We supply inspection systems to grid operators and to factories with their own switchyards.
We want a wheeled robot with a camera head to make their daily rounds: it drives between the bays, looks at meters and joints, and sends the pictures back.

1. Volume is 300 robots a year. It is a middle-priced product: cost matters, but so does a round that fails.
2. Ready to run, it weighs at most 90 kg, without customers' sensors.
3. It passes an 800 mm gate, is at most 1.0 m long, and at most 1.3 m high, with wheels and head in any position.
4. It drives on gravel, concrete and trench covers, climbs 10°, clears 80 mm, and keeps every wheel on the ground when one stands 15 mm higher.
5. It drives at 1 m/s, turns on the spot, and moves sideways into narrow bays.
6. It gives zoom and heat pictures all round, from 20° below level to 80° above, and keeps its aim without power.
7. It sends pictures over 5G.
8. It carries customers' sensors: 5 kg on the roof and 1 kg in the head.
9. It runs on 36 V, and works 8 hours on a charge at 20 °C, at a mean of 120 W.
10. It charges by itself at our docks, whose two contacts are 152 mm apart and 390 mm above the ground. The battery can be changed in the yard.
11. It works outdoors, from -20 to +50 °C, to IP55.
12. It stops for people whichever way it travels, and has an emergency stop. A dead robot can be pushed away.
13. The maker has machining, sheet metal, welding and assembly, and suppliers for castings, forgings, extrusions, plastics, rubber, printed parts, gears, springs and electronics, as any robot builder would.

---

I size for the heaviest case: 90 kg plus 6 kg of sensors, 942 N in all, or 235 N a wheel. A 10° slope takes 942 × sin 10° = 164 N, and gravel perhaps another 94 N. For a kerb I put half the weight, three times over, on one wheel: 1.4 kN.

**Wheels that go sideways on gravel**

Skid steering is the cheap layout. To spin, it drags its tyres with 0.8 × 942 × 0.21 = 158 N m, which asks about 28 N m of each wheel, and it can't go sideways. Wheels with rollers can, but gravel jams them. So I steer and drive all four wheels, on a track of 400 mm and a wheelbase of 420 mm.

The slope needs 258 N × 0.14 m / 4 = 9 N m a wheel. A 150 W motor at 3,000 rpm through 36:1 gives about 14 N m and 83 rpm, which on a 280 mm tyre is 1.22 m/s. The drive lies on the wheel's axis, partly inside the rim. The hub shaft has its own two 6005 bearings, one each side of the tyre's middle, so road loads pass by the reducer.

The steering axis crosses the tyre's middle, so only the contact patch scrubs: about 0.8 × 235 × 0.03 = 5.6 N m. A 60 W servo, a 50:1 reducer and a 2:1 spur pair give 13 N m. The kingpin is hollow 42CrMo4 in two 32006 taper bearings. The wheel's cable runs up through it into a coil of a turn and a quarter, which takes the ±95° of steering.

Each turning wheel sweeps a ball of about 142 mm radius. That leaves 58 mm beside the centreline, so the chassis is a T in section: 94 mm wide between the wheels and 204 mm higher up. The battery lies in the wide part. The tub is 2 mm 5052 sheet, bent and welded, closed by a 5 mm deck that also takes the drivers' heat.

On a rigid frame, one wheel would hang in the air. Four sprung corners would cost four sets of links. I let the front axle rock ±3.4° on one steel pin, against two rubber buffers. A 15 mm step turns it 2.1° and presses a buffer about 1.2 mm; at 300 N/mm that is 42 N m, which takes 105 N off the low wheel. Even a robot of only 70 kg keeps 172 - 105 = 67 N there. The rear axle is bolted down. Both are closed 6061 tubes, because a kerb twists them.

Legs, rims and steering housings number 1,200 of each a year. Milling them from solid wastes metal, so they are gravity die cast in A356, with about 2° of draft and 2 mm to machine at the seats. Legs and rims are unsprung and go to T6.

**A head that looks up and stays there**

Pan and tilt could be direct drives with brakes. A worm holds without one: module 1 on a 16 mm pitch diameter gives a lead angle of 3.6°. Both axes use the same unit: a NEMA 17 closed-loop stepper, a 2:1 belt and a 60-tooth bronze wheel.

The head isn't balanced. About 3 kg sits some 150 mm from the tilt axis, 4.4 N m, and the customer's 1 kg at 184 mm adds 1.8 N m. The axis is rated at 8 N m. The motor's 0.5 N m × 2 × 60 gives 20 N m at stall, if the worm passes a third of it, and less at speed.

Tilt runs from -45° to +72°. I pitch the cameras up 18° in the head, so the view runs from -27° to the zenith. Pan is endless, through a slip ring. The cameras sit in a gasketed extruded case under a moulded hood, behind a glass and a germanium window.

The 5G router leans on the roof's rear slope, and its antennas stand in the hood's path. So the drives limit the tilt: at most +48° within 70° of straight ahead, and at least -25° within 80° of astern.

**Covers, water and heat**

At 300 sets a year the large shell is vacuum-formed 3 mm ABS, in four pieces welded along their creases. The hood, pan cover and battery door need bosses, so they are injection moulded. A roof frame on six posts carries the added sensors, so the ABS doesn't.

Most foam seals are 3 mm thick and lie in 2 mm gaps. Splash guards close the floor, rubber boots follow the steering barrels, and shafts have lip seals. Two fans draw filtered air through the electronics bay.

**Power and stopping**

The pack holds 36 V × 30 Ah = 1,080 Wh. It slides out through the rear door, and its own lead comes with it. A heating mat warms it before it charges in frost. Two rear contacts meet the dock.

Two contactors in series feed the drives. The stop buttons, scanners and front contact edges act through a safety controller, which also feeds the wheel brakes. They close without power: 4 × 0.3 N m × 36 / 0.14 m = 309 N. With its centre of mass near 0.4 m, the robot starts to tip at 0.21 / 0.4 × 9.81 = 5.2 m/s². Brakes of 0.5 N m would reach 514 / 80 = 6.4 on good grip; these reach 309 / 70 = 4.4, even at 70 kg. From 1.22 m/s, with 0.1 s of delay, 96 kg stops in 0.35 m on the level and in 0.62 m down 10°, inside a scanner field of 0.8 m. Near people the robot slows to 0.2 m/s, from which it stops in 33 mm down 10°. From 0.3 m/s it would take 60 mm, and the contact edges give only 45 mm. A knob on each motor holds its brake open for pushing.

**Building it and getting back in**

The tub, deck, guards and battery come first, then the axles. Each leg is built with its wheel and pushed up into its housing; the gear and locknut go on from above. Electronics, column and pan unit follow. The shell is lowered over them, and its leads are plugged through the roof opening. The head comes next, then the neck's two halves and the router. Fuses and plugs are behind the neck's front half, but the drivers are under the shell: I gave up a service hatch for fewer joints to seal.

**Against the brief**

- Volume: met; every process suits 300 a year. Cost: not costed.
- Mass: to be weighed. My budget is 70 kg; heavy corners may bring it near 80 kg.
- Size: met. Width is 2 × (200 + 142) = 684 mm with the wheels turned, length 836 mm. The hood's front edge swings up to 846 + 327 = 1,173 mm.
- Slope, speed, spinning and sideways travel: met by the figures above.
- Clearance: met, 92 mm under the legs. A 15 mm step: met by calculation.
- Gravel, concrete and trench covers: the torque is there, 9 of 14 N m. The strength of legs, kingpins and beams under the kerb's 1.4 kN isn't shown, and has to be worked out, with fatigue.
- View: missed in two sectors. Ahead it ends at 66° up, astern at 7° down. To see past that, the robot spins and pans back. Will that do for the buyer?
- Aim without power: met at rest by the worms' lead angle, 3.6° against a friction angle of some 6° for greased bronze on steel; vibration to be tested.
- 5G: fitted; reception to be tested.
- Sensors: met. Four M5 threads in the roof frame, 150 × 40 mm apart ahead of the neck, take 5 kg; screws close them until then. That load, 52 mm ahead of the front posts, puts 50 × 52 / 75 = 35 MPa on the frame's two 25 mm strips beside the neck, or 104 three times over, against a yield of 193 for 5052. Four M4 threads in each side of the camera case take 1 kg. A sensor on the roof, or the four screws in its place, must come off before the neck's front half, and above 45 mm a wide one hides some of the roof scanner's view. Beside the case some 35 mm are free under the hood, and a sensor that looks ahead from there needs its own hole in the face plate.
- 36 V: met. Eight hours: met at the brief's mean of 120 W, as 1,080 / 120 = 9 h nominal, on a new pack. Once it has aged below 8 / 9 = 89% of its capacity it falls short, and must be replaced, or be larger from the start. But the robot takes 120 W standing, and about 160 W driving on concrete, so a round without stops ends after 6.75 h, and sooner on gravel. The mean of a real round is to be measured.
- Dock: the contacts' places are met; finding the dock and charging there are to be tested. Battery change: met, with two hex keys: six door screws, the plug and two bar screws, which need fresh thread lock, then 9 kg slide out.
- Temperature: to be tested. I expect 58 °C in the bay on a 50 °C day, and its units bear 60 °C. Many LiFePO4 cells may not be charged above 45 °C, so the pack's limit has to be settled with its supplier.
- IP55: to be tested.
- Stopping for people: ahead, the distance is met by calculation, also down 10°; seeing people in time is to be tested, as the scanners are ordinary ones with field outputs. Missed in part elsewhere. Sides and rear have no contact edges, so there it keeps to 0.2 m/s and relies on the roof scanner and ultrasonic sensors. The robot needs safety-rated outdoor scanners that look all round, above the tyres; which ones, and where they stand, has to be worked out.
- Emergency stop: met, by a button on each side of the neck, 0.69 m above the ground. At the back of the neck the router's top edge and antennas would stand close in front of it, and the shell, at 0.53 m, is too low for a hand.
- Pushing: to be tested. The brake knobs lie under the robot and are awkward to reach, and if it stops with its wheels set for a spin, each must first be turned straight by hand, against its reducer. Two chocks must come with the robot and go under two wheels before a knob is turned, as a freed robot can roll over a hand.

Two more weak spots. The height of the centre of mass is an estimate, so a full stop on good grip needs a test before release. And there are no lifting eyes. The deck must carry some, but it lies under the shell: how slings reach it without bearing on the ABS has to be worked out.

**Open points**

The model below has neither the new scanners nor the lifting eyes, nor the chocks.
- Before release: scanners, lifting eyes, the strength under a kerb's load, the test of a full stop, and the buyer's answer on the view.

design.py (build123d, millimetres) builds the pieces and their assembly, and ends with product, the parts list, where each made piece names the folder of its shop programs. Its other words: bodies: what moves as one, the first standing still; joins: how the copies of a body hold; joints: a tree, each at 0 in the pose drawn; stops: copies that meet at the end of a range; couples: gears, screws, belts and cables; cables: drawn only; order: each copy with the way it comes from, and how far; show: about six seconds of the product at work; bends: pressed aside as the other moves; carries: the load of its use; yearly: how many are made in a year; spec: the ratings, loads, sizes and flows of such a product; drives: what moves each axis; tools: tool points with their payload. Part 1 of 7:

FILE: design.py
"""Wheeled substation inspection robot: four steered and driven wheels, a pan and tilt camera head, a 5G router.

x is to the right, y forward, z up; the origin is on the floor amid the wheels."""
import functools
import math

from build123d import *


# ---- Running gear
TRACK, WHEELBASE, SPIN_STEER, STEER_RANGE = 400, 420, 44, 95
CORNERS = {"rear left": (-1, -1), "rear right": (1, -1), "front left": (-1, 1), "front right": (1, 1)}
TYRE_R, TYRE_W, TREAD_NOTCHES, SPOKES = 140, 76, 36, 8
JOURNAL, SLIDING, SEAT = 0.01, -0.03, -0.02  # on the diameter: k6 under a bearing, g7 under a keyed hub, N7 round a bearing

# Wheel, along its axis from the tyre's middle, outward
RIM_SEAT_R, RIM_SEAT_DRAFT, RIM_OPENING_R, RIM_LIP_R, RIM_WALL = 116, 1.7, 105, 119, 5
RIM_BACK, SPOKE_BACK, RIM_LIP, RIM_FACE = -34, 21, 30, 35
HUB_BACK, HUB_FACE, HUB_BORE, HUB_CORE, HUB_RECESS, CAP_D, CAP_T, CAP_DISH = 24, 52, 22, 18, 76, 48, 5, 1.5
CAP_DISH_D, CAP_CIRCLE = 37, 29
HUB_HOLLOW = (42, 68, 38)  # a ring is cored out of the hub from behind: its diameters, and its floor
HUB_WASHER = (32, HUB_BORE, 2)  # DIN 988, between the shaft's shoulder and the hub
HUB_SHOULDER = HUB_BACK - HUB_WASHER[2]
LEG_BACK, LEG_FRONT, BOSS_END, LEG_R = -62, -44, 22, 48
WHEEL_BEARING, WHEEL_BEARINGS_AT, HUB_SEAL = (25, 47, 12), (-22, 2), (25, 40, 7)  # 6005
DRIVE_PILOT, DRIVE_NOSE, DRIVE_FLANGE_T, DRIVE_CIRCLE, DRIVE_END, DRIVE_SHAFT, DRIVE_SHAFT_END = 62, -23, 6, 80, -128, 16, -44
DRIVE_RATIO, DRIVE_GLAND, DRIVE_O_RING, O_RING_CHAMFER, END_PLAY = 36, -86, 1.5, 2.1, 0.2
DRIVE_SOCKET, DRIVE_PLUG, RELEASE_KNOB = 42, (18, 32), (24, 9)  # the socket's height; diameter and length of its plug, and of the brake's release
BIG_KEY, GEAR_KEY, SMALL_KEY = (6, 22, 3.5, 2.8), (6, 14, 3.5, 2.8), (5, 16, 3, 2.3)  # DIN 6885 A: width, length, depth in shaft and in hub
WHEEL_KEY_AT, DRIVE_KEY_AT = 38, -33
CAST_DRAFT, CAST_STOCK = 2, 2

# Steering, upward from the top of the leg's arm
ARM_TOP, ARM_T, ARM_TIP, ARM_HALF, CABLE_GROOVE = 307, 24, 34, 36, (12, 14)
KINGPIN_FLANGE_D, KINGPIN_FLANGE_T, KINGPIN_CIRCLE, KINGPIN_SPIGOT, KINGPIN_BORE, KINGPIN_TOP = 62, 8, 49, (30, 3), 16, 124
TAPER_BEARING, CUP_W, LOWER_CONE, UPPER_CONE, KINGPIN_SEAL = (30, 55, 17), 13, 23, 58, (36, 50, 7)  # 32006
BARREL_D, BARREL_END, BARREL_PILOT, CARRIER_CIRCLE, CARRIER_T = 71, 18, 76, 63, 5
CAGE_ROOM, CAGE_GAP = 52.5, 6  # bore and depth of the shoulders at the cups' thin faces; a 32006 asks for 52 and 4 round its cage
KINGPIN_HOLLOW = (22, 62)  # its bore is wider up to the upper cone
BOOT_GROOVE = (69, 24, 32)  # in the barrel: diameter, lower and upper flank
TRAY_SEAT, TRAY_FLOOR, TRAY_RIM, LID_T, TRAY_WALL = 73, 79, 105, 6, 6
GEAR_MODULE, GEAR_TEETH, PINION_TEETH, BACKLASH = 1.5, 48, 24, 0.1
GEAR_BORE, GEAR_HUB, GEAR_FACE, GEAR_TOP, GEAR_KEY_AT, GEAR_HOLE, KINGPIN_THREAD = 28, 75, 83, 95, 83, 10, (25, 1.5)
PINION_X = -GEAR_MODULE * (GEAR_TEETH + PINION_TEETH) / 2
PINION_BORE, PINION_FACE, PINION_W, PINION_HUB_D, PINION_HUB_L, PINION_KEY = 12, 82, 14, 24, 8, (4, 16, 2.5, 1.8)
STEER_PILOT, STEER_FLANGE, STEER_FLANGE_T, STEER_MOTOR_L = 25, 50, 5, 79
STEER_SCREWS = [(x, y) for x in (-20, 20) for y in (-20, 20)]
STOP_R, STOP_NOSE, STOP_SHOULDER, STOP_SLOT_DEPTH, STOP_ANGLE = 26.5, 8, 14, 6, 97
MODULE_BOLTS = [(x, y) for x in (-40, 40) for y in (-32, 32)]
LID_DOWELS = [(46, 0), (PINION_X - 29, 0)]
LID_TOP = TRAY_RIM + LID_T
ENCODER_BORE, ENCODER_D, ENCODER_H, ENCODER_EARS, TETHER_T = 20, 44, 16, [(-26, 0), (26, 0)], 0.5
WHEEL_LEAD, BUNG_L, BUNG_SQUEEZE, COIL_R = 6.5, 12, 1.5, 26  # the wheel's cable leaves the kingpin through a bung, and a coil above it takes the steering

# ---- Chassis
FOAM_T, FOAM_GAP = 3, 2  # closed-cell foam seals are drawn free, in a gap that squeezes them by a third
KEEL_BOTTOM, KEEL_HALF, KEEL_TOP, TUB_KNEE, TUB_HALF, TUB_TOP, TUB_FLANGE, TUB_END, TUB_T = 165, 47, 212, 262, 102, 335, 130, 272, 2
WALL_T, FRONT_WALL_T, RIB_T, RIBS_AT = 5, 3, 3, (-90, 90)
BATTERY_W, BATTERY_H, BATTERY_SILL, BATTERY_REAR, BATTERY_FRONT = 164, 66, 256, -TUB_END - WALL_T, 266
BAR_Z, BAR_W, BAR_T, BAR_HALF = 299, 16, 3, 95
BAR_SCREWS = [(x, BAR_Z) for x in (-89, 89)]
RUNNER, RUNNER_T, BATTERY_PLAY = 15, 1.5, 0.5  # an angle under each lower corner of the battery
HANDLE_X, HANDLE_Z, HANDLE_REACH, HANDLE_D = (-74, 28), 315, 30, 7
# The pack carries its own lead, which plugs upward into a socket in the deck: unplugged, it leaves with the pack, and nothing hangs in the pack's way
BATTERY_OUTLET, BATTERY_CORES = (-66, -44, 259, 287), [(12, 265), (0, 274), (-11, 282)]  # x and z of the outlet; plus, minus and data: x in the plug, z at the outlet
BATTERY_PORT, BATTERY_PLUG = (52, -293), (38, 12, 32)  # the plug's width, thickness and length
PORT_BODY, PORT_FLANGE, PORT_SCREWS = (44, 18, 330, 360), (68, 26, 3), [(-29, 0), (29, 0)]  # the socket's width, thickness, mouth and top
TUB_SCREWS = [(x, y) for x in (-119, 119) for y in (-258, -85, 85, 258)]
DOOR_TOP, DOOR_BOTTOM, DOOR_FACE, DOOR_T = TUB_TOP - FOAM_GAP, 170, ((1, -325, 334), (1, -296, 170)), 3
DOOR_SCREWS, DOOR_GASKET_W = [(side * x, z) for side in (-1, 1) for x, z in ((92, 274), (92, 322), (37, 190))], 4.5
RATING_PLATE, RATING_AT, RATING_SCREWS = (62, 35, 1), 310, [(x, y) for x in (-27, 27) for y in (-13.5, 13.5)]
DECK_T, DECK_HALF, DECK_REAR, DECK_FRONT, WING_X, WING_Y = 5, 135, -357, 348, 195, 140
DECK = TUB_TOP + DECK_T
BEAM_T, BEAM_W, BEAM_H, BEAM_END, BEAM_TOP = 4, 120, 30, 250, ARM_TOP + TRAY_SEAT
BEAM_CORNER = 8  # off both front corners, which rock close by the shell's cheeks
PIVOT_Z, PIVOT_D, PIVOT_THREAD, BUSH_D, BUSH_L, BUSH_FLANGE, ROCK = 363, 14, 10, 18, 22, 3, 3.4
PIN_STEP_D, PIN_STEP_L, PIVOT_PLAY = 17, 12, 0.05  # the pin's step stands into the beam as the rear thrust face, so that the rear web, which a kerb loads most, keeps a flange
BLOCK_W, BLOCK_H, BLOCK_L, BLOCK_Y, BLOCK_SCREWS = 48, 34, 93, PIN_STEP_L / 2, [(x, y) for x in (-17, 17) for y in (-34, 34)]
BEAM_TIE, SADDLE_W, SADDLE_FLOOR = 38, 43, 6  # a strip of the beam's bottom wall runs on under the pin, through a saddle in the block, and takes the pull of bending
AXLE_SCREWS, SPACER_D = [(x, y) for x in (-72, 72) for y in (-42, 42)], 20
BUFFER_X, BUFFER_D, BUFFER_H, BUFFER_WASHER = 113, 40, 30, (28, 9, 3)  # it meets the beam at 1.3 degrees, and at 300 N/mm holds 125 N m at the end of the rock
BREATHER_Z = 228  # in the front wall, under the scanner's shelf: the battery's tub breathes outdoors
LOW_SCANNER, SCANNER_SHELF_T, SCANNER_SHELF_H, SCANNER_PORT = (345, 248), 3, 28, (-95, 286)  # y and z of the base from which it hangs; its socket in the deck
GUARD_T, GUARD_HOLE, GUARD_INSIDE, GUARD_REAR, GUARD_FRONT = 2, 96, 109, -331, 371
GUARD_OUTLINE = [(GUARD_INSIDE, GUARD_REAR), (240, GUARD_REAR), (254, -292), (278, 50), (260, 277), (166, GUARD_FRONT), (GUARD_INSIDE, GUARD_FRONT)]
# A ledge inside the shell lands on foam on the guards, and is screwed to them from below; the collars of its inserts set the squeeze to a third
LEDGE_T, LEDGE_GAP, BAY_SEAL_T, LEDGE_INSERT = 6, 4, 6, (5.6, 7)  # an insert's hole and collar
LEDGE_INSIDE = [(133, -311), (230, -311), (232, -286), (252, -274), (255, -224), (255, -148), (258, -60), (258, 100), (255, 224), (252, 274), (228, 274), (176, 326), (168, 354), (135, 354), (131, 350), (0, 350)]
LEDGE_SCREWS, LEDGE_LUG = [(146, -321), (200, -321), (243, -294), (255, -134), (266, 20), (261, 134), (236, 286), (186, 336), (120, 361)], 20
FAN, FAN_BORE, FAN_PITCH, FILTER_FLANGE, FILTER_H = (60, 25), 57, 50, 3, 12  # a standard 60 mm fan
VENTS = [(226, -25), (226, 65)]  # in each guard, between the wheels: air comes in on the left and leaves on the right
BOOT_T, BOOT_FLANGE, BOOT_FOLD, BOOT_COLLAR = 1.5, 108, 10, 3  # a rolling fold round each steering barrel, with a collar in the barrel's groove
BOOT_CLAMP, CLAMP_SQUEEZE = (5, 0.6), 0.4  # its band's width and thickness
NOSE_PLATE_T, NOSE_PLATE_HALF, NOSE_PLATE_SCREWS = 3, GUARD_INSIDE, [(-100, 336), (100, 336)]
PIT_BRACKET_AT, PIT_BRACKET_T, PIT_LEAN, PIT_DOWN, PIT_SCREWS, PIT_LEAD = (152, 338), 1.5, 30, 28, [(-10, 10), (10, 10)], (0, -34)  # front pit sensors, from their brackets' bends

# Rear panel: places are (x, z), those of its screws (x, y)
PANEL_Y, PANEL_T, PANEL_SHOULDER, PANEL_TOP, PANEL_SCREWS = -364, 2, (130, 384), (88, 451), [(x, -346) for x in (-116, -22, 22, 116)]
FLAP_BOTTOM, FLAP_SLIT, FLAP_T = 416, 47, 1.5
BUTTON_AT, SOCKETS_AT, CONTACTS_AT = (-101, 366), [(-48, 361), (48, 361)], [(-76, 390), (76, 390)]
DISPLAY_AT, DISPLAY = (95, 363), (62, 32)
RESET_AT, PANEL_SEAL = (-75, 368), (12, 4.4, 0.5)  # the seal's depth, its lean, and how far panel and arch press it
PANEL_THREAD, PANEL_HOLE, CONTACT_D, CONTACT_BUSH = 20, 20.5, 19, (10, 2)

# Housed electronics: length between the two tabs, width, height, columns and rows of sockets (no rows: they are in its side); then places and turns
DRIVER, DRIVERS_AT = (104, 72, 28, 7, 1), [(sx * 158, sy * 70, sx * 90) for sx, sy in CORNERS.values()]
COMPUTER, COMPUTER_AT = (170, 80, 52, 8, 2), [(0, 80, 0)]
CONVERTER, CONVERTERS_AT = (50, 60, 30, 2, 2), [(-55, 312, 0), (55, 312, 0)]
IMU, IMU_AT = (44, 50, 20, 2, 1), [(0, -50, 0)]
CHOPPER, CHOPPER_AT = (100, 50, 26, 1, 1), [(0, -120, 0)]
SAFETY, HUB, COLUMN_UNITS_AT = (132, 60, 26, 9, 0), (132, 60, 26, 6, 0), (-45, 620)  # left and right on the column, at (y, z)
SAFETY_REAR_SOCKETS = 3
CAMERA_HUB, CAMERA_HUB_Z = (110, 34, 30, 5, 0), 987
CONTACTOR, CONTACTORS_AT, CONTACTOR_STUDS, COIL_SOCKET = (46, 44, 34), [(-27, 500), (27, 500)], [(10, -11), (10, 11)], (-12, 0)  # on the column's front, at (x, z)
TAB, TAB_T, PLUG, PLUG_DEPTH, PLUG_GRIP, SOCKET_PITCH = 6, 2, (12, 10, 26), 8, 0.03, 20  # from a box to its screws; a plug, how deep it goes in, and how tight each side
BOARD, BOARD_Z, BOARD_GAP, BOARD_HOLES = (120, 150, 1.6), 629, 7, [(x, y) for x in (-54, 54) for y in (-69, 69)]
BOARD_PLUGS = {"plus": (-38, -31), "minus": (-7, -60), "out": (-38, -58), "back": (38, -60), "charger": (-39.5, 62), "dock": (18, 66), "switch": (26, 49.3), "24 V": (42, 61), "12 V": (42, 51), "display": (42, 42),
               "precharge": (-28, 6), "link": (-9, 6), "chopper": (7, 23), "head": (7, 9), **{corner: (7, -5 - 14 * k) for k, corner in enumerate(CORNERS)}}

# ---- Covers. Corners are those of a faceted core in the right half; the inside lies CREASE beyond it, round at the edges, and the wall is SKIN thick.
SKIN, CREASE, ROOF, TAIL = 3, 3, 525, -330
RIDGE = ROOF - CREASE
INSIDE_R, ROOT_R = 1.5, 0.75  # in the mouldings: where two walls meet, and at the root of a boss
TOP_CORNER, BROW, WAIST, TOOTH_ROOT = (246, TAIL, 483), (263, TAIL, 419), (282, -5, 385), (253, -295, 309)
BUMPER_TOP, BUMPER_TIP, TOOTH, TOOTH_HEEL, BUMPER_INSIDE = (240, TAIL, 387), (219, -389, 329), (247, -312, 290), (233, -350, 293), 143
ARCH, ARCH_FOOT, ARCH_ROOT, LAMP_END, LAMP_ROOT = (85, -372, 484), (168, -355, 366), (190, TAIL, 386), (229, TAIL, 464), (165, TAIL, 451)
ROOF_REAR, ROOF_SIDE, ROOF_MID, ROOF_FRONT = (102, -222, RIDGE), (172, -98, RIDGE), (136, 150, RIDGE), (55, 288, RIDGE)
FENDER, PEAK, SADDLE, FENDER_ROOT, FENDER_IN = (271, 100, 500), (224, 88, RIDGE), (198, 77, 505), (252, 33, 481), (190, 250, 491)
FRONT_TOOTH, CHEEK, NOSE = (259, 301, 268), (149, 337, 477), (139, 379, 300)
MASK_SEAM, MASK_BOTTOM, APRON_BOTTOM, SILL, TRIM_GAP = -329, 290, 268, 310, 0.15
ARCH_OPENING = [(133, 270), (133, 385), (91, 455)]
SONAR_AT, PIT_X, NOSE_SONAR = (225, 426), 180, (100, 420)
EDGE_Z, NOSE_EDGE, CORNER_EDGE, CORNER_EDGE_X, EDGE_CABLE = 300, (340, 56, 135, 0), (100, 40, 28, 45), 207, (122, 52)  # length, depth, from the middle to a screw, and the ends' mitre
SONAR_GASKET = (29, 20.5, 3, 0.7)  # outside, bore, thickness and squeeze
NECK_OPENING = (194, 238, -10)  # width, length, middle
SLEEVE, SLEEVE_HOLE = (8, 5.3, SKIN + FOAM_GAP), 9.5  # each screw through the roof clamps a sleeve, and a foam washer seals it
ROOF_SEAT = ROOF + SLEEVE[2]
FRONT_POST, TAIL_POST, POST_D, POST_WASHER, FRAME_T = (111, 128), (72, -196), 12, (15, 5.3, 1.2), 3  # the tail posts stand under the router's foot
WHIP_AT, WHIP_LEAN, WHIP_BASE_D, WHIP_BASE_H, WHIP_L = (142, -280), (0.2, -0.19, 1), 32, 47, 196
WHIP_BORE, WHIP_CROWN, WHIP_BUSH, WHIP_GASKET = 20, 3, (25, 11), (1.5, 1.2)  # the base is a cup; the bush's thread and length; the gasket, free and fitted
TNC, TNC_MOUNT, TNC_PITCH, TNC_NUT, TNC_FACE = 11.1, 12.7, 0.907, 3, 12  # TNC bulkhead jack: 7/16-28 and 1/2-28 UNEF; heights of its nut and its face
SCANNER_Y, SCANNER_BASE, SCANNER_SCREWS, SCANNER_CABLE = 248, (88, 64, 5), [(x, y) for x in (-36, 36) for y in (-24, 24)], (0, -16)
SENSOR_SPOTS = [(x, y) for x in (-75, 75) for y in (160, 200)]  # threads for customers' sensors, in the roof ahead of the neck

NECK_BOTTOM, NECK_TOP, NECK_HOLE = 528, 782, 73
NECK_RIDGE = NECK_TOP - CREASE
NECK_REAR, NECK_SIDE, NECK_FRONT = (96, -209, NECK_BOTTOM), (159, -98, NECK_BOTTOM), (122, 137, NECK_BOTTOM)
NECK_TOP_REAR, NECK_TOP_SIDE, NECK_TOP_FRONT = (73, -122, NECK_RIDGE), (117, -70, NECK_RIDGE), (64, 19, NECK_RIDGE)
PEDESTAL_REAR, PEDESTAL_FRONT = (123, -74, 743), (96, 125, 732)
NECK_SCREW, NECK_FOOT, DOME_Z, STOP_AT = (-133, 589), 36, 754, (-116, 690)  # the last is a stop button's y and z, on either flank
NECK_FRONT_SCREWS, NECK_FRONT_Z, NECK_BRACKET_T = [(-70, 0), (70, 0)], 552, 2
NECK_WASHER = (24, 11, 1)
STAY_T, STAY_W, STAY_X, FRONT_STAY, REAR_STAY = 3, 20, 46, (8, 756), (-100, 692)  # they draw the halves together near the top: y of the screws in the pan plate, z of those in the cover

# ---- Pan unit but for the turntable
PAN_Y, COLUMN_HALF, COLUMN_FLANGE, COLUMN_REAR, COLUMN_FRONT, COLUMN_TOP, COLUMN_T = -50, 68, 95, -112, 25, 720, 3
COLUMN_SCREWS, COLUMN_WINDOW = [(x, y) for x in (-85, 85) for y in (-92, -4)], (-45, 395, 50)
COLUMN_CUTOUTS = [(-88, -2, 440, 525), (-40, 40, 368, 445)]  # in its sides (y, z) and in its front (x, z)
PAN_PLATE_T, PAN_HOUSING_D, PAN_SPIGOT, PAN_LIP, PAN_HOUSING_TOP, PAN_CARRIER_CIRCLE = 6, 96, 72, 62, 50, 82  # heights from the column's top
PAN_CARRIER_TOP = PAN_HOUSING_TOP + 6
COLLAR, TABLE_GROOVE = (72, 68, 68.5), (74, 66, 2.5)  # outside, bore and top of the seal carrier's collar, which stands above the neck, in a groove under the turntable
PAN_BEARING, PAN_BEARINGS_AT, PAN_SEAL = (40, 68, 15), (10, 33), (48, 62, 7)  # 6008
PAN_SCREWS = [(43 * math.cos(math.radians(a)), 43 * math.sin(math.radians(a))) for a in (10, 170, 225, 315)]
SPINDLE_FLANGE, SPINDLE_FLANGE_T, SPINDLE_CIRCLE, SPINDLE_SPIGOT, SPINDLE_END, SPINDLE_BORE = 66, 10, 52, 32, -44, 10
SHELF_TOP, SHELF_T, SHELF_LEG, SHELF_SCREWS, SLIP_RING_CIRCLE, SLIP_RING_FLANGE, SLIP_RING_SHAFT = -47, 4, -37, [(-14, -54), (14, -54)], 34, 3, 22
ROTOR_ROOM, ROTOR_SLEEVE = (14, 18), (14.3, 9.6, 14)  # a rubber sleeve turns the slip ring's rotor, and lets it find its own axis
SPINDLE_BUNG, SPINDLE_LEADS, HEAD_LEAD = (24, 12), [(-7, 2), (-7, -5)], 3  # it shuts the bore round the head's socket and the tilt motor's cable
MINI_D, MINI_SOCKET, MINI_PLUG, MINI_NOSE = 6, 32, 22, (4, 6)  # the connector at the slip ring's rotor lead, slim enough for the spindle's bore and the tilt shaft's
LEAD_BUNG, BULKHEAD_PLUG, BULKHEAD_FACE = (10, 8), (10, 32), 12  # bore and length; diameter and length of an M8 plug, and the height of its socket
TABLE_BOTTOM, TABLE_FLOOR, TABLE_TOP = 787, 792, 802
TABLE_OUTLINE, TABLE_POCKET, TABLE_DRAINS = [(76, -127), (122, -70), (68, 20)], (75, -119, -10), [(-30, -112), (30, -112)]

# Worm drive, alike for pan and tilt. Z is the wheel's axis, Z = 0 the face that it is screwed to
WORM_MODULE, WORM_TEETH, WORM_PITCH_D, WORM_LENGTH, WORM_PLAY = 1, 60, 16, 22, 0.04
WORM_Y, WORM_Z = (WORM_MODULE * WORM_TEETH + WORM_PITCH_D) / 2, -20
WORM_LEAD, LEAD_ANGLE = math.pi * WORM_MODULE, math.degrees(math.atan(WORM_MODULE / WORM_PITCH_D))
WORM_BEARING, WORM_SPAN, WORM_BORE, WORM_END = (6, 19, 6), 23, 8, 51  # 626
WORM_HUB, WORM_PIN, WORM_SHIM = (13.4, 8), (2.5, 12), (19, 13, 0.5)  # the shim is picked at assembly, for no end float
WHEEL_W, WHEEL_HUB_D, WHEEL_HUB_L, WHEEL_BORE, WHEEL_RIM = 10, 34, 10, 20, 63
BOX_GAP, BOX_LIP, BOX_W, BOX_H, BOX_BASE, MOTOR_PLATE_T = 20, 2.5, 26, 40, 10, 4
BOX_END = WORM_SPAN + WORM_BEARING[2]
BOX_SCREWS, PLATE_SCREWS = [(-24.5, WORM_Y + 9), (24.5, WORM_Y + 9)], [(WORM_Y - 8, -35), (WORM_Y + 8, -35)]
STEPPER_Y, STEPPER_Z, STEPPER_L, PULLEY_X, BIG_PULLEY, SMALL_PULLEY = 32, -82.4, 58, 35, 40, 20
STEPPER_SCREWS, BELT_SLOT = [(y, z) for y in (-15.5, 15.5) for z in (-15.5, 15.5)], (-0.5, 2.5)  # NEMA 17; how far the motor slides toward the worm

# ---- Tilt unit and head
TILT_Y, TILT_Z, TILT_DOWN, TILT_UP, CAMERA_PITCH = -70, 846, 45, 72, 18  # the cameras are pitched up in the head, so that their axis runs from 27 down to the zenith
# The router's top antennas stand in the hood's sweep. Within so many degrees of a pan angle, the steppers' drivers keep the tilt between these limits, and pan enters only once it is
TILT_FENCES = [(0, 70, -TILT_DOWN, 48), (180, 80, -25, TILT_UP)]
TILT_PIN, TILT_PIN_R, TILT_PIN_AT = (6, 24), 23, -50  # a dowel in the worm wheel meets two in the left stand
TILT_SEAL, STAND_BOSS, SLOT_SEAL_T = (17, 28, 6), (34, 7), 4.5
TILT_BEARING, STAND_X, STAND_T, STAND_R, STAND_FOOT, STAND_FOOT_T, STAND_SCREW = (17, 35, 10), 60, 12, 32, 45, 9, 39  # 6003
HUMP_HALF, HUMP_R, HUMP_REAR, HUMP_FRONT, HUMP_T, MOULD_DRAFT = 78, 39, -125, 0, 2.5, 1
COVER_WELLS = [(-47, -118), (47, -118)]
COVER_SCREWS, COVER_FLANGE = [*COVER_WELLS, (-45, 8), (45, 8)], (56, 15)
EAR_X, EAR_T, EAR_R, EAR_BORE, EAR_CAP_D, EAR_CAP_T, EAR_RECESS, EAR_FRONT = 91, 20, 38, 16, 76, 12, (56, 4), 10
TILT_BORE, TILT_BORE_END, TILT_SLOT = 10, 31, (12, 42, 8)  # the head's cable leaves the bore by a slot on top, away from the stepper: its ends in x, and its width
EAR_SCREWS = (-96, -4)
EAR_PRESS = 0.035  # s6 under the left ear, which turns the head: its weight swings over the axis, and the encoder sees no play beyond the shaft
TRAY_Z, TRAY_T, TRAY_HALF, TRAY_REAR, TRAY_FRONT = 912, 3, 111, -136, 36
HOOD_TOP, HOOD_CREASE, HOOD_SIDE, HOOD_KNEE = (106, -165, 1038), (94, -217, 984), (132, -121, 974), (113.5, -109, 885)
HOOD_FRONT_TOP, HOOD_FRONT_SIDE = (111, 180, 1044), (138, 130, 974)
HOOD_SILL, HOOD_MOUTH, HOOD_SCREW = ((1, -112, 884), (1, 130, 899)), ((1, 130, 899), (1, 188, 1047)), (88, 945)
# The sealed case under the hood, and the head's front
CASE_HALF, CASE_H, CASE_WALL, CASE_REAR, CASE_RIB, CASE_SCREWS = 85, 102, 2.5, -44, 10, [(x, y) for x in (-80, 80) for y in (-24, 26)]
FACE_Y, FACE_T, FACE_BOTTOM, BACK_T, CASE_GASKET = 108, 4, 910, 3, (1.5, 1.2)  # the gasket's thickness, free and fitted
LENS_Z, ZOOM_X, THERMAL_X, WINDOW_D, WINDOW_GLASS, WINDOW_T, LAMP_AT = 987, -46, 46, 50, 60, 2, (0, 992)
CASE_SOCKET, CASE_VENT, FACE_SEAL_T, FACE_SEAL_SQUEEZE = (26, 936), (-20, 936), 4, 0.7
SLED_T, SLED_HALF, SLED_Y, SLED_L, SLED_SCREWS, CAMERA_FROM, LENS_RISE = 3, 22, (-30, 2), 92, [(-12, -15), (12, -15)], 7, 30
WIPER_AT, WIPER_PARK, WIPER_SWEEP, WIPER_BLADE, WIPER_LIFT = (0, 940), 20, 48, (42, 90), 7
CAMERA_SCREWS = [(-14, 28), (14, 76)]

# ---- Router, in its own frame: y up its slope, z out of its face
ROUTER_AT, ROUTER_LEAN, ROUTER, ROUTER_CORNER = (0, -304, 616), 49, (250, 260, 44), 20
ROUTER_SCREWS, BRACKET_HALF, BRACKET_T = [(x, y) for x in (-45, 45) for y in (-40, 60)], 68, 2
ROUTER_PORT = (0, 95)  # on its back
ROUTER_SLOTS, ROUTER_SLOT = [(-48, -100), (52, -100)], (46, 4, 1.5)
ROUTER_SEAM, ROUTER_WINDOW = (-91, 150, 1.2), (4, 32, 15)  # on its face: y, length and width
BRACKET_FEET = [(x, s) for x in (-50, 50) for s in (-68, -22)]  # down the roof's rear slope
ROUTER_GLAND, BRACKET_FLANGE, CHEEK_SCREWS = (0, -32), 28, [(-10, -18), (55, -18)]  # the last as (y, z) from the router's back
TOP_ANTENNAS, SIDE_ANTENNAS, ANTENNA_Z, ANTENNA_L = {-86: -8, -42: 0, 42: 0, 86: 0}, (14, 60), -19, 172  # x: splay
SMA = (6.35, 0.706, 8)  # 1/4-36 UNS

PITCH = {3: 0.5, 4: 0.7, 5: 0.8, 6: 1.0, 8: 1.25, 10: 1.5, 12: 1.5, 25: 1.5}
CLEARANCE = {3: 3.4, 4: 4.5, 5: 5.5, 6: 6.6, 8: 9}
CLINCH = {4: (5.4, 7.9, 2), 5: (6.4, 8.7, 2), 6: (8.7, 11, 4)}  # hole, body, height
GROMMET_HOLE = 10
BONDED_WASHER = (8, 4, 1)  # it seals an M4 screw that pierces the battery's door or the camera case
UPSIDE_DOWN = Rot(180, 0, 0)


# ======== Features that many pieces share. Each works on the part being built.
def chamfered(points):
    """An outline whose corners (u, v, c) are broken by c."""
    out = []
    for before, point, after in zip([points[-1], *points], points, [*points[1:], points[0]]):
        corner = Vector(*point[:2])
        cuts = [corner + (Vector(*other[:2]) - corner).normalized() * point[2] for other in (before, after)] if len(point) > 2 else [corner]
        out += [(cut.X, cut.Y) for cut in cuts]
    return out


def both_sides(half):
    """A symmetric outline from its right half."""
    return [*half, *[(-u, v) for u, v in half[::-1]]]


def circle_of(d, count, start=0):
    return [(d / 2 * math.cos(math.radians(start + 360 * k / count)), d / 2 * math.sin(math.radians(start + 360 * k / count))) for k in range(count)]


def outline(points, radius=0, plane=Plane.XY):
    """A sketch of straight lines with rounded corners."""
    turn = sum(a[0] * b[1] - a[1] * b[0] for a, b in zip(points, [*points[1:], points[0]]))
    with BuildSketch(plane) as sketch:
        Polygon(*(points if turn > 0 else points[::-1]), align=None)
        if radius:
            fillet(sketch.vertices(), radius)
    return sketch.sketch


def rectangle(u0, u1, v0, v1, radius=0, plane=Plane.XY):
    return outline([(u0, v0), (u1, v0), (u1, v1), (u0, v1)], radius, plane)


def bent_strip(line, t, plane=Plane.XY):
    """The section of a sheet along its middle line, bent with an inside radius of one thickness."""
    points = [Vector(*p) for p in line]
    ways = [(b - a).normalized() for a, b in zip(points, points[1:])]
    lefts = [Vector(-w.Y, w.X) for w in ways]
    mitres = [lefts[0], *[(a + b) / (1 + a.dot(b)) for a, b in zip(lefts, lefts[1:])], lefts[-1]]
    with BuildSketch(plane) as sketch:
        Polygon(*[p - m * t / 2 for p, m in zip(points, mitres)], *[p + m * t / 2 for p, m in zip(points[::-1], mitres[::-1])], align=None)
        for point, mitre, a, b in zip(points[1:], mitres[1:], ways, ways[1:]):
            inside = mitre * math.copysign(t / 2, a.cross(b).Z)
            fillet(sketch.vertices().sort_by_distance(point + inside)[0], t)
            fillet(sketch.vertices().sort_by_distance(point - inside)[0], 2 * t)
    return sketch.sketch


def turned(profile, plane=Plane.XY, mode=Mode.ADD):
    """Revolves (radius, height) points about the plane's normal."""
    section = Plane(plane.origin, x_dir=plane.x_dir, z_dir=-plane.y_dir)
    revolve(outline(chamfered(profile), plane=section), Axis(plane.origin, plane.z_dir), mode=mode)


def sleeve(d, bore, z0, z1, plane=Plane.XY, mode=Mode.ADD):
    turned([(bore / 2, z0), (d / 2, z0), (d / 2, z1), (bore / 2, z1)], plane, mode)


def block(x0, x1, y0, y1, z0, z1, radius=0, mode=Mode.ADD):
    extrude(rectangle(x0, x1, y0, y1, radius, Plane.XY.offset(z0)), z1 - z0, mode=mode)


def holes(plane, spots, d, depth):
    """Holes that go in behind the plane."""
    with Locations(plane), Locations(*spots):
        Cylinder(d / 2, depth, align=(Align.CENTER, Align.CENTER, Align.MAX), mode=Mode.SUBTRACT)


def tapped(plane, spots, size, depth):
    """Blind threads, drilled three pitches deeper."""
    holes(plane, spots, size, depth)
    holes(plane, spots, round(size - PITCH[size] + 0.01, 1), depth + 3 * PITCH[size])


def countersunk(plane, spots, size, depth):
    holes(plane, spots, CLEARANCE[size], depth)
    with Locations(plane), Locations(*spots):
        Cone(size / 2, 1.12 * size, 0.62 * size, align=(Align.CENTER, Align.CENTER, Align.MAX), mode=Mode.SUBTRACT)


def top(z):
    return Plane.XY.offset(z)


def under(z):
    """A face that looks down; its y runs against the piece's."""
    return Plane((0, 0, z), x_dir=(1, 0, 0), z_dir=(0, 0, -1))


def facing_back(y):
    """A face that looks toward -y, with places as (x, z)."""
    return Plane.XZ.offset(-y)


def facing_forward(y):
    """A face that looks toward +y, with places as (-x, z)."""
    return Plane((0, y, 0), x_dir=(-1, 0, 0), z_dir=(0, 1, 0))


def key_seat(key, d, z):
    """The floor of a keyway on the +x side of a shaft along z."""
    return Plane((d / 2 - key[2], 0, z), x_dir=(0, 0, 1), z_dir=(1, 0, 0))


def shaft_keyway(key, d, z):
    with BuildSketch(key_seat(key, d, z)) as slot:
        SlotOverall(key[1], key[0])
    extrude(slot.sketch, key[0], mode=Mode.SUBTRACT)


def hub_keyway(key, d, z0, z1):
    block(0, d / 2 + key[3], -key[0] / 2, key[0] / 2, z0, z1, mode=Mode.SUBTRACT)


def drafted(sketch, height, mode=Mode.ADD):
    """A cast wall that leans in from its sketch."""
    extrude(sketch, height, taper=CAST_DRAFT, mode=mode)


def lobes(circles, blend, plane):
    """Circles (x, y, radius) that run into each other."""
    with BuildSketch(plane) as sketch:
        for x, y, radius in circles:
            with Locations((x, y)):
                Circle(radius)
        on = lambda v: sum(abs(math.dist((v.X, v.Y), (x, y)) - radius) < 1e-4 for x, y, radius in circles)
        fillet([v for v in sketch.vertices() if on(v) > 1], blend)
    return sketch.sketch


def gear_outline(module, teeth, backlash, plane, tip=None):
    """Involute teeth of 20 degrees, one of them on +x."""
    pitch, pressure = module * teeth / 2, math.radians(20)
    base, root, tip = pitch * math.cos(pressure), pitch - 1.25 * module, tip or pitch + module
    involute = lambda r: math.tan(a := math.acos(min(base / r, 1))) - a
    half = lambda r: (math.pi * module / 2 - backlash) / (2 * pitch) + involute(pitch) - involute(r)
    low = root + 0.35 * module
    flank = [(root, half(low) + 0.3 * module / root), (low, half(low)), (pitch, half(pitch)), (tip, half(tip))]
    edges = []
    for k in range(teeth):
        rising, falling, following = ([(r * math.cos(t := 2 * math.pi * n / teeth + side * a), r * math.sin(t)) for r, a in flank] for n, side in ((k, -1), (k, 1), (k + 1, -1)))
        edges += [Edge.make_line(*rising[:2]), Edge.make_three_point_arc(*rising[1:]), Edge.make_line(rising[-1], falling[-1]),
                  Edge.make_three_point_arc(*falling[:0:-1]), Edge.make_line(falling[1], falling[0]), Edge.make_line(falling[0], following[0])]
    return plane * Face(Wire(edges))


def male(d, pitch, z0, z1, x=0, y=0):
    return {"male": True, "d": d, "pitch": pitch, "from": [x, y, z0], "to": [x, y, z1]}


def female(d, pitch, z0, z1, x=0, y=0):
    return {**male(d, pitch, z0, z1, x, y), "male": False}


# ======== Facets
def flip(point):
    return (-point[0], point[1], point[2])


def level(z):
    return ((1, 0, z), (1, 1, z))


def upright(y):
    return ((1, y, 0), (1, y, 1))


def facet_plane(corners, inside):
    """The plane through three corners, or across the robot through two, looking away from the point inside."""
    a, b, c = map(Vector, [*corners, flip(corners[0])][:3])
    out = (b - a).cross(c - a).normalized()
    out = -out if out.dot(Vector(inside) - a) > 0 else out
    return Plane(a, x_dir=Vector(0, 0, 1).cross(out) if abs(out.Z) < 0.9 else Vector(0, 1, 0).cross(out), z_dir=out)


def on_facet(corners, x=None, y=None, z=None):
    """The point of a facet that has two given coordinates."""
    plane, known = facet_plane(corners, (0, 0, 0)), Vector(x or 0, y or 0, z or 0)
    way = Vector(x is None, y is None, z is None)
    return tuple(known + way * ((plane.origin - known).dot(plane.z_dir) / way.dot(plane.z_dir)))


def seat(corners, inside, **place):
    """A place on the outside of a cover's facet."""
    plane = facet_plane(corners, inside)
    return Plane(Vector(on_facet(corners, **place)) + plane.z_dir * (CREASE + SKIN), plane.x_dir, plane.z_dir)


def opposite(plane):
    """The same seat on the left side."""
    return Plane(flip(tuple(plane.origin)), -Vector(flip(tuple(plane.x_dir))), flip(tuple(plane.z_dir)))


def faceted(inside, facets, symmetric=True, inset=0):
    """A convex body: a block round the point inside, cut back to each facet."""
    body = Solid.make_box(1600, 1600, 1600, Plane(Vector(inside) - Vector(800, 800, 800)))
    for corners in facets:
        for side in (corners, [flip(c) for c in corners]) if symmetric and len(corners) == 3 else (corners,):
            body = body.split(facet_plane(side, inside).offset(-inset), Keep.BOTTOM)
    return body


def fused(body, *others):
    return body.fuse(*others).clean().solid()


def rounded(core, radius):
    return offset(core, radius, kind=Kind.ARC, mode=Mode.PRIVATE).solid() if radius else core


def skin(core):
    """A wall of even thickness round a core."""
    return rounded(core, CREASE + SKIN).cut(rounded(core, CREASE))


def boss_roots(body):
    """The edges where tapered bosses run into leaning walls."""
    return [edge for edge in body.faces().filter_by(GeomType.CONE).edges() if edge.geom_type not in (GeomType.LINE, GeomType.CIRCLE)]


# ======== Shell: a top, a rear mask and two skirts, formed and solvent-welded along its creases
SHELL_MIDDLE = (0, 0, 420)
UPPER_SIDE, LOWER_SIDE, FRONT_SIDE = (TOP_CORNER, BROW, WAIST), (BROW, WAIST, TOOTH_ROOT), (WAIST, FENDER, FRONT_TOOTH)
VALLEY, FENDER_END, BROW_END = on_facet(UPPER_SIDE, y=29, z=485), on_facet(FRONT_SIDE, y=220, z=486), on_facet(LOWER_SIDE, y=-273, z=412)
REAR_SLOPE, REAR_WING, NOSE_FACE = (ARCH, ROOF_REAR), (TOP_CORNER, ARCH, ROOF_REAR), (CHEEK, NOSE)
REAR_CORNER, BROW_FACE, CHEEK_FACE = (BUMPER_TOP, BUMPER_TIP, TOOTH), (BROW, BUMPER_TOP, BROW_END), (FENDER_END, FRONT_TOOTH, CHEEK)
ARCH_FACE, BUMPER_UNDER = (ARCH, ARCH_FOOT), (BUMPER_TIP, TOOTH_HEEL)
VISOR = (on_facet(REAR_WING, x=TOP_CORNER[0] - 6, y=TAIL), on_facet(ARCH_FACE, x=ARCH[0] + 7, z=ARCH[2] - 1), LAMP_END)
ROOF_FACETS = [level(RIDGE), REAR_SLOPE, REAR_WING, (TOP_CORNER, ROOF_REAR, ROOF_SIDE), (TOP_CORNER, ROOF_SIDE, VALLEY), (ROOF_SIDE, VALLEY, ROOF_MID), (ROOF_MID, ROOF_FRONT, FENDER_IN), (ROOF_FRONT, CHEEK)]
HULL_FACETS = [*ROOF_FACETS, UPPER_SIDE, FRONT_SIDE, CHEEK_FACE, NOSE_FACE, level(240)]
FENDER_FACETS = [FRONT_SIDE, CHEEK_FACE, NOSE_FACE, (on_facet(FRONT_SIDE, y=WAIST[1] + 3, z=WAIST[2]), FENDER, FENDER_ROOT), (FENDER, PEAK, FENDER_ROOT), (PEAK, FENDER_ROOT, SADDLE), (PEAK, FENDER, FENDER_END), (PEAK, SADDLE, FENDER_IN), (PEAK, FENDER_END, CHEEK), level(380), LOWER_SIDE, ((100, 0, 0), (100, 1, 0), (100, 0, 1))]
SKIRT_TOE = (78, SILL)
SKIRT_SEAM = [(MASK_SEAM - 20, BROW[2] + 2), WAIST[1:], SKIRT_TOE]  # (y, z) along the side's crease
GLUE_GAP = 0.1

SONAR_SEATS = [seat(upright(TAIL), SHELL_MIDDLE, x=side * SONAR_AT[0], z=SONAR_AT[1]) for side in (-1, 1)]
NOSE_SEATS = [seat(NOSE_FACE, SHELL_MIDDLE, x=side * NOSE_SONAR[0], z=NOSE_SONAR[1]) for side in (-1, 1)]
PIT_SEATS = [seat(BUMPER_UNDER, SHELL_MIDDLE, x=side * PIT_X, z=306) for side in (-1, 1)]
EDGE_SEAT = seat(NOSE_FACE, SHELL_MIDDLE, x=0, z=EDGE_Z)
CORNER_SEAT = seat(CHEEK_FACE, SHELL_MIDDLE, x=CORNER_EDGE_X, z=EDGE_Z)
EDGE_SEATS = [(EDGE_SEAT, NOSE_EDGE), (opposite(CORNER_SEAT), CORNER_EDGE), (CORNER_SEAT, CORNER_EDGE)]
EDGE_SCREWS = [place.shift_origin(place.from_local_coords((side * size[2], 0, 0))) for place, size in EDGE_SEATS for side in (-1, 1)]
SLOPE_SEAT = seat(REAR_SLOPE, SHELL_MIDDLE, x=0, y=ROOF_REAR[1])
LAMP_SEAT = seat(VISOR, SHELL_MIDDLE, x=184, z=472)
WHIP_SEAT = seat(REAR_WING, SHELL_MIDDLE, x=WHIP_AT[0], y=WHIP_AT[1])

NECK_MIDDLE = (0, -40, 650)
NECK_BACK, NECK_FLANK = (NECK_REAR, NECK_TOP_REAR), (NECK_REAR, NECK_SIDE, NECK_TOP_SIDE)
NECK_SCREW_SEAT = seat(NECK_FLANK, NECK_MIDDLE, y=NECK_SCREW[0], z=NECK_SCREW[1])
NECK_FRONT_SEAT = seat((NECK_FRONT, PEDESTAL_FRONT), NECK_MIDDLE, x=0, z=NECK_FRONT_Z)
DOME_SEAT, STOP_SEAT = seat(NECK_BACK, NECK_MIDDLE, x=0, z=DOME_Z), seat(NECK_FLANK, NECK_MIDDLE, y=STOP_AT[0], z=STOP_AT[1])
STOP_SEATS = [opposite(STOP_SEAT), STOP_SEAT]
STAY_SPOTS, TOWER_FRONT = [(-STAY_X, 0), (STAY_X, 0)], (NECK_TOP_FRONT, (64, 41, NECK_BOTTOM))
FRONT_STAY_SEAT, REAR_STAY_SEAT = seat(TOWER_FRONT, NECK_MIDDLE, x=0, z=FRONT_STAY[1]), seat(NECK_BACK, NECK_MIDDLE, x=0, z=REAR_STAY[1])
NECK_LEAN = math.asin(NECK_SCREW_SEAT.z_dir.Z)
NECK_TAB = (NECK_SCREW_SEAT.origin.Z - SKIN * math.sin(NECK_LEAN) - ROOF_SEAT) / math.cos(NECK_LEAN)  # up the facet to the screw
NECK_FOOT_SEAT = Plane(NECK_SCREW_SEAT * Pos(0, -NECK_TAB, -SKIN) * Rot(math.degrees(NECK_LEAN) - 90, 0, 0) * Pos(0, NECK_FOOT, 0))
REAR_POST = (NECK_FOOT_SEAT.origin.X, NECK_FOOT_SEAT.origin.Y)
POSTS = [(side * x, y) for x, y in (REAR_POST, FRONT_POST, TAIL_POST) for side in (-1, 1)]
SCANNER_SPOTS, SCANNER_LEAD = [(x, SCANNER_Y + y) for x, y in SCANNER_SCREWS], (SCANNER_CABLE[0], SCANNER_Y + SCANNER_CABLE[1])


def fenders(inset=0):
    fender = faceted((230, 130, 450), FENDER_FACETS, symmetric=False, inset=inset)
    return fender, fender.mirror(Plane.YZ)


@functools.cache
def shell_core():
    hull = [*HULL_FACETS, LOWER_SIDE, upright(TAIL)]
    bumper = faceted((190, -340, 330), [REAR_CORNER, LOWER_SIDE, (BUMPER_TOP, BUMPER_TIP), BUMPER_UNDER, ((BUMPER_INSIDE, BUMPER_TIP[1], 0), (BUMPER_INSIDE - 2, TAIL, 0), (BUMPER_INSIDE, BUMPER_TIP[1], 1)), upright(TAIL + 13)], symmetric=False)
    arch = faceted((0, -330, 420), [REAR_SLOPE, REAR_WING, ARCH_FACE, (ARCH, ARCH_FOOT, ARCH_ROOT), ((1, TAIL - 14, 302), (1, TAIL, 294)), ((205, 0, 0), (205, 1, 0), (205, 0, 1)), upright(TAIL + 13)])
    visor = faceted((0, -330, 478), [REAR_SLOPE, REAR_WING, UPPER_SIDE, ARCH_FACE, VISOR, (LAMP_END, on_facet(VISOR, x=160, z=460), LAMP_ROOT), *ROOF_FACETS[3:5], upright(TAIL + 13)])
    return fused(faceted(SHELL_MIDDLE, [*hull, REAR_CORNER]), faceted(SHELL_MIDDLE, [*hull, BROW_FACE]), bumper, bumper.mirror(Plane.YZ), arch, visor, *fenders())


@functools.cache
def shell_skin():
    return skin(shell_core())


def neck_opening(plane):
    width, length, middle = NECK_OPENING
    return rectangle(-width / 2, width / 2, middle - length / 2, middle + length / 2, 10, plane)


SHELL_RIM = [*SKIRT_SEAM, (220, 316), (262, 316), (288, APRON_BOTTOM - 6)]  # (y, z) of the top's lower edge


def make_shell_top():
    with BuildPart() as shell:
        add(shell_skin())
        extrude(outline([*SHELL_RIM, (420, SHELL_RIM[-1][1]), (420, 560), (SHELL_RIM[0][0], 560)], plane=Plane.YZ), 300, both=True, mode=Mode.INTERSECT)
        block(-300, 300, MASK_SEAM, 420, APRON_BOTTOM, 560, mode=Mode.INTERSECT)
        extrude(neck_opening(top(ROOF)), SKIN, mode=Mode.SUBTRACT)
        holes(top(ROOF + SKIN), [*POSTS, *SCANNER_SPOTS, *SENSOR_SPOTS], SLEEVE_HOLE, SKIN)
        holes(top(ROOF + SKIN), [SCANNER_LEAD], 12, SKIN)
        holes(SLOPE_SEAT, BRACKET_FEET, SLEEVE_HOLE, SKIN)
        holes(SLOPE_SEAT, [ROUTER_GLAND], 12.2, SKIN)
        holes(EDGE_SEAT, [EDGE_CABLE], GROMMET_HOLE, SKIN)
        for place in EDGE_SCREWS:
            holes(place, [(0, 0)], CLEARANCE[5], SKIN)
        for place in (WHIP_SEAT, opposite(WHIP_SEAT)):
            holes(place, [(0, 0)], WHIP_BUSH[0] + 0.5, SKIN)
        for place in NOSE_SEATS:
            holes(place, [(0, 0)], 20.5, SKIN)
    return shell.part


def arch_opening():
    return outline(both_sides(ARCH_OPENING), 6.5, facing_back(MASK_SEAM))


def make_shell_mask():
    with BuildPart() as mask:
        add(shell_skin())
        block(-300, 300, -420, MASK_SEAM - TRIM_GAP, MASK_BOTTOM, 560, mode=Mode.INTERSECT)
        extrude(arch_opening(), 90, mode=Mode.SUBTRACT)
        for place in SONAR_SEATS:
            holes(place, [(0, 0)], 20.5, SKIN)
        for place in PIT_SEATS:
            holes(place, [(0, 0)], 8.2, SKIN)
        for place in (LAMP_SEAT, opposite(LAMP_SEAT)):
            holes(place, [(0, 0)], 5, SKIN)
    return mask.part


SKIRT_PLANE = facet_plane(LOWER_SIDE, SHELL_MIDDLE).offset(CREASE)

def skirt_outline():
    """The skirt's edge, on its main facet."""
    seam = lambda k, y: (y, SKIRT_SEAM[k][1] + (y - SKIRT_SEAM[k][0]) * (SKIRT_SEAM[k + 1][1] - SKIRT_SEAM[k][1]) / (SKIRT_SEAM[k + 1][0] - SKIRT_SEAM[k][0]))
    rear, toe = MASK_SEAM + 0.25, SKIRT_TOE[0] - 6
    edge = [seam(0, rear), WAIST[1:], (toe, seam(1, toe)[1] - 0.4), (toe, SILL), (TOOTH_ROOT[1], SILL), (TOOTH[1] - 4, MASK_BOTTOM), (rear + 1, MASK_BOTTOM)]
    corners = [tuple(SKIRT_PLANE.to_local_coords(Vector(on_facet(LOWER_SIDE, y=y, z=z - GLUE_GAP)) + Vector(CREASE / SKIRT_PLANE.z_dir.X, 0, 0)))[:2] for y, z in edge]
    with BuildSketch() as sketch:
        add(outline(corners))
        fillet(sketch.vertices().sort_by_distance(corners[4])[0], 6.5)
    return sketch.sketch


def make_right_skirt():
    with BuildPart() as skirt:
        add(SKIRT_PLANE.to_local_coords(shell_skin()))
        extrude(skirt_outline(), 40, both=True, mode=Mode.INTERSECT)
    return skirt.part


def make_left_skirt():
    with BuildPart() as skirt:
        add(make_right_skirt().mirror(Plane.YZ))
    return skirt.part


LAMP_OUTLINE, LAMP_T, LAMP_FLUTES, FLUTE_PITCH = [(-72, 9), (-30, -11), (44, -8), (52, 9)], 4, 12, 8


def make_right_lamp_lens():
    with BuildPart() as lens:
        extrude(outline(LAMP_OUTLINE, 1), LAMP_T)
        block(-32, 36, -4, 4, 0, 2, mode=Mode.SUBTRACT)  # room for the LED strip
        with Locations((-4, 0, LAMP_T + 0.7)), GridLocations(FLUTE_PITCH, 1, LAMP_FLUTES, 1):
            Cylinder(1.5, 30, rotation=(90, 0, 0), mode=Mode.SUBTRACT)
    return lens.part


def make_left_lamp_lens():
    with BuildPart() as lens:
        add(make_right_lamp_lens().mirror(Plane.YZ))
    return lens.part


@functools.cache
def neck_core():
    common = [NECK_BACK, NECK_FLANK, level(NECK_BOTTOM - 16)]
    tower = faceted(NECK_MIDDLE, [*common, (NECK_SIDE, NECK_TOP_SIDE, NECK_TOP_FRONT), TOWER_FRONT, level(NECK_RIDGE)])
    pedestal = faceted(NECK_MIDDLE, [*common, (on_facet(NECK_FLANK, y=NECK_SIDE[1] - 2, z=NECK_BOTTOM), NECK_FRONT, on_facet(NECK_FLANK, y=PEDESTAL_REAR[1], z=PEDESTAL_REAR[2])), (NECK_FRONT, PEDESTAL_FRONT), (PEDESTAL_REAR, PEDESTAL_FRONT)])
    return fused(tower, pedestal)


@functools.cache
def neck_skin():
    """It is parted on the pan's axis, so that either half comes off with the head in place."""
    with BuildPart() as neck:
        add(skin(neck_core()))
        split(bisect_by=top(ROOF_SEAT))
        holes(top(NECK_TOP + SKIN), [(0, PAN_Y)], NECK_HOLE, SKIN)
    return neck.part


def make_front_neck_cover():
    with BuildPart() as neck:
        add(neck_skin())
        split(bisect_by=facing_forward(PAN_Y + FOAM_GAP / 2))
        holes(NECK_FRONT_SEAT, NECK_FRONT_SCREWS, 5.5, SKIN)
        holes(FRONT_STAY_SEAT, STAY_SPOTS, 5.5, SKIN)
    return neck.part


def make_rear_neck_cover():
    with BuildPart() as neck:
        add(neck_skin())
        split(bisect_by=facing_back(PAN_Y - FOAM_GAP / 2))
        holes(DOME_SEAT, [(0, 0)], 12.2, SKIN)
        for place in STOP_SEATS:
            holes(place, [(0, 0)], 22.5, SKIN)  # for a 22 mm operator to IEC 60947-5-1
        holes(REAR_STAY_SEAT, STAY_SPOTS, 5.5, SKIN)
        for place in (NECK_SCREW_SEAT, opposite(NECK_SCREW_SEAT)):
            holes(place, [(0, 0)], 5.5, SKIN)
    return neck.part


def section_of(body, plane):
    return (body & Face.make_rect(2000, 2000, plane)).face()


def widened(face, by):
    return Face(face.outer_wire().offset_2d(by, Kind.INTERSECTION))


SEAM_SEAL_Y = PAN_Y + (FOAM_T - FOAM_GAP) / 2  # its middle; it is stuck on the rear half's edge


def make_neck_seam_seal():
    core = section_of(neck_core(), facing_back(SEAM_SEAL_Y))
    with BuildPart() as seal:
        extrude(widened(core, CREASE + SKIN) - core, FOAM_T / 2, both=True)
        block(PAN_HOUSING_D / 2, 200, -200, 200, ROOF + SKIN + FOAM_T, 900, mode=Mode.INTERSECT)
    return seal.part


def make_neck_base_seal():
    core = section_of(neck_core(), top(ROOF + SKIN))
    with BuildPart() as seal:
        extrude(widened(core, CREASE + SKIN + 2) - widened(core, CREASE), FOAM_T, dir=(0, 0, 1))
    return seal.part


def make_neck_top_seal():  # it lies on the pan's seal carrier
    with BuildPart() as seal:
        sleeve(PAN_HOUSING_D, COLLAR[0], 0, (NECK_TOP - COLUMN_TOP - PAN_CARRIER_TOP) * FOAM_T / FOAM_GAP)
    return seal.part


def make_scanner_gasket():
    with BuildPart() as gasket:
        block(-SCANNER_BASE[0] / 2, SCANNER_BASE[0] / 2, -SCANNER_BASE[1] / 2, SCANNER_BASE[1] / 2, 0, FOAM_T, 7)
        holes(top(FOAM_T), SCANNER_SCREWS, SLEEVE[0] + 1, FOAM_T)
        holes(top(FOAM_T), [SCANNER_CABLE], 12, FOAM_T)
    return gasket.part


def make_front_bracket():
    t, face = NECK_BRACKET_T, NECK_FRONT_SEAT.offset(-SKIN - NECK_BRACKET_T / 2)
    tip, up, floor = face.origin + face.y_dir * 9, face.y_dir, ROOF_SEAT + t / 2
    corner = tip - up * (tip.Z - floor) / up.Z
    with BuildPart() as bracket:
        extrude(bent_strip([(tip.Y, tip.Z), (corner.Y, floor), (FRONT_POST[1] - 9, floor)], t, Plane.YZ), FRONT_POST[0] + 8, both=True)
        holes(top(ROOF_SEAT + t), POSTS[2:4], CLEARANCE[5], t)
        holes(NECK_FRONT_SEAT.offset(-SKIN), NECK_FRONT_SCREWS, CLINCH[5][0], t)
    return bracket.part


def make_neck_bracket():
    t, up = NECK_BRACKET_T, Vector(math.sin(NECK_LEAN), math.cos(NECK_LEAN))
    corner = Vector(-NECK_FOOT + t / 2 * (1 + up.X) / up.Y, t / 2)
    with BuildPart() as bracket:
        extrude(bent_strip([tuple(corner + up * (NECK_TAB + 9))[:2], tuple(corner)[:2], (9, t / 2)], t, Plane.YZ), 10, both=True)
        holes(top(t), [(0, 0)], CLEARANCE[5], t)
        holes(NECK_TAB_SEAT, [(0, 0)], CLINCH[5][0], t)
    return bracket.part


def make_neck_washer():
    length, width, t = NECK_WASHER
    with BuildPart() as washer:
        block(-length / 2, length / 2, -width / 2, width / 2, 0, t, 5)
        holes(top(t), [(0, 0)], 5, t)
    return washer.part
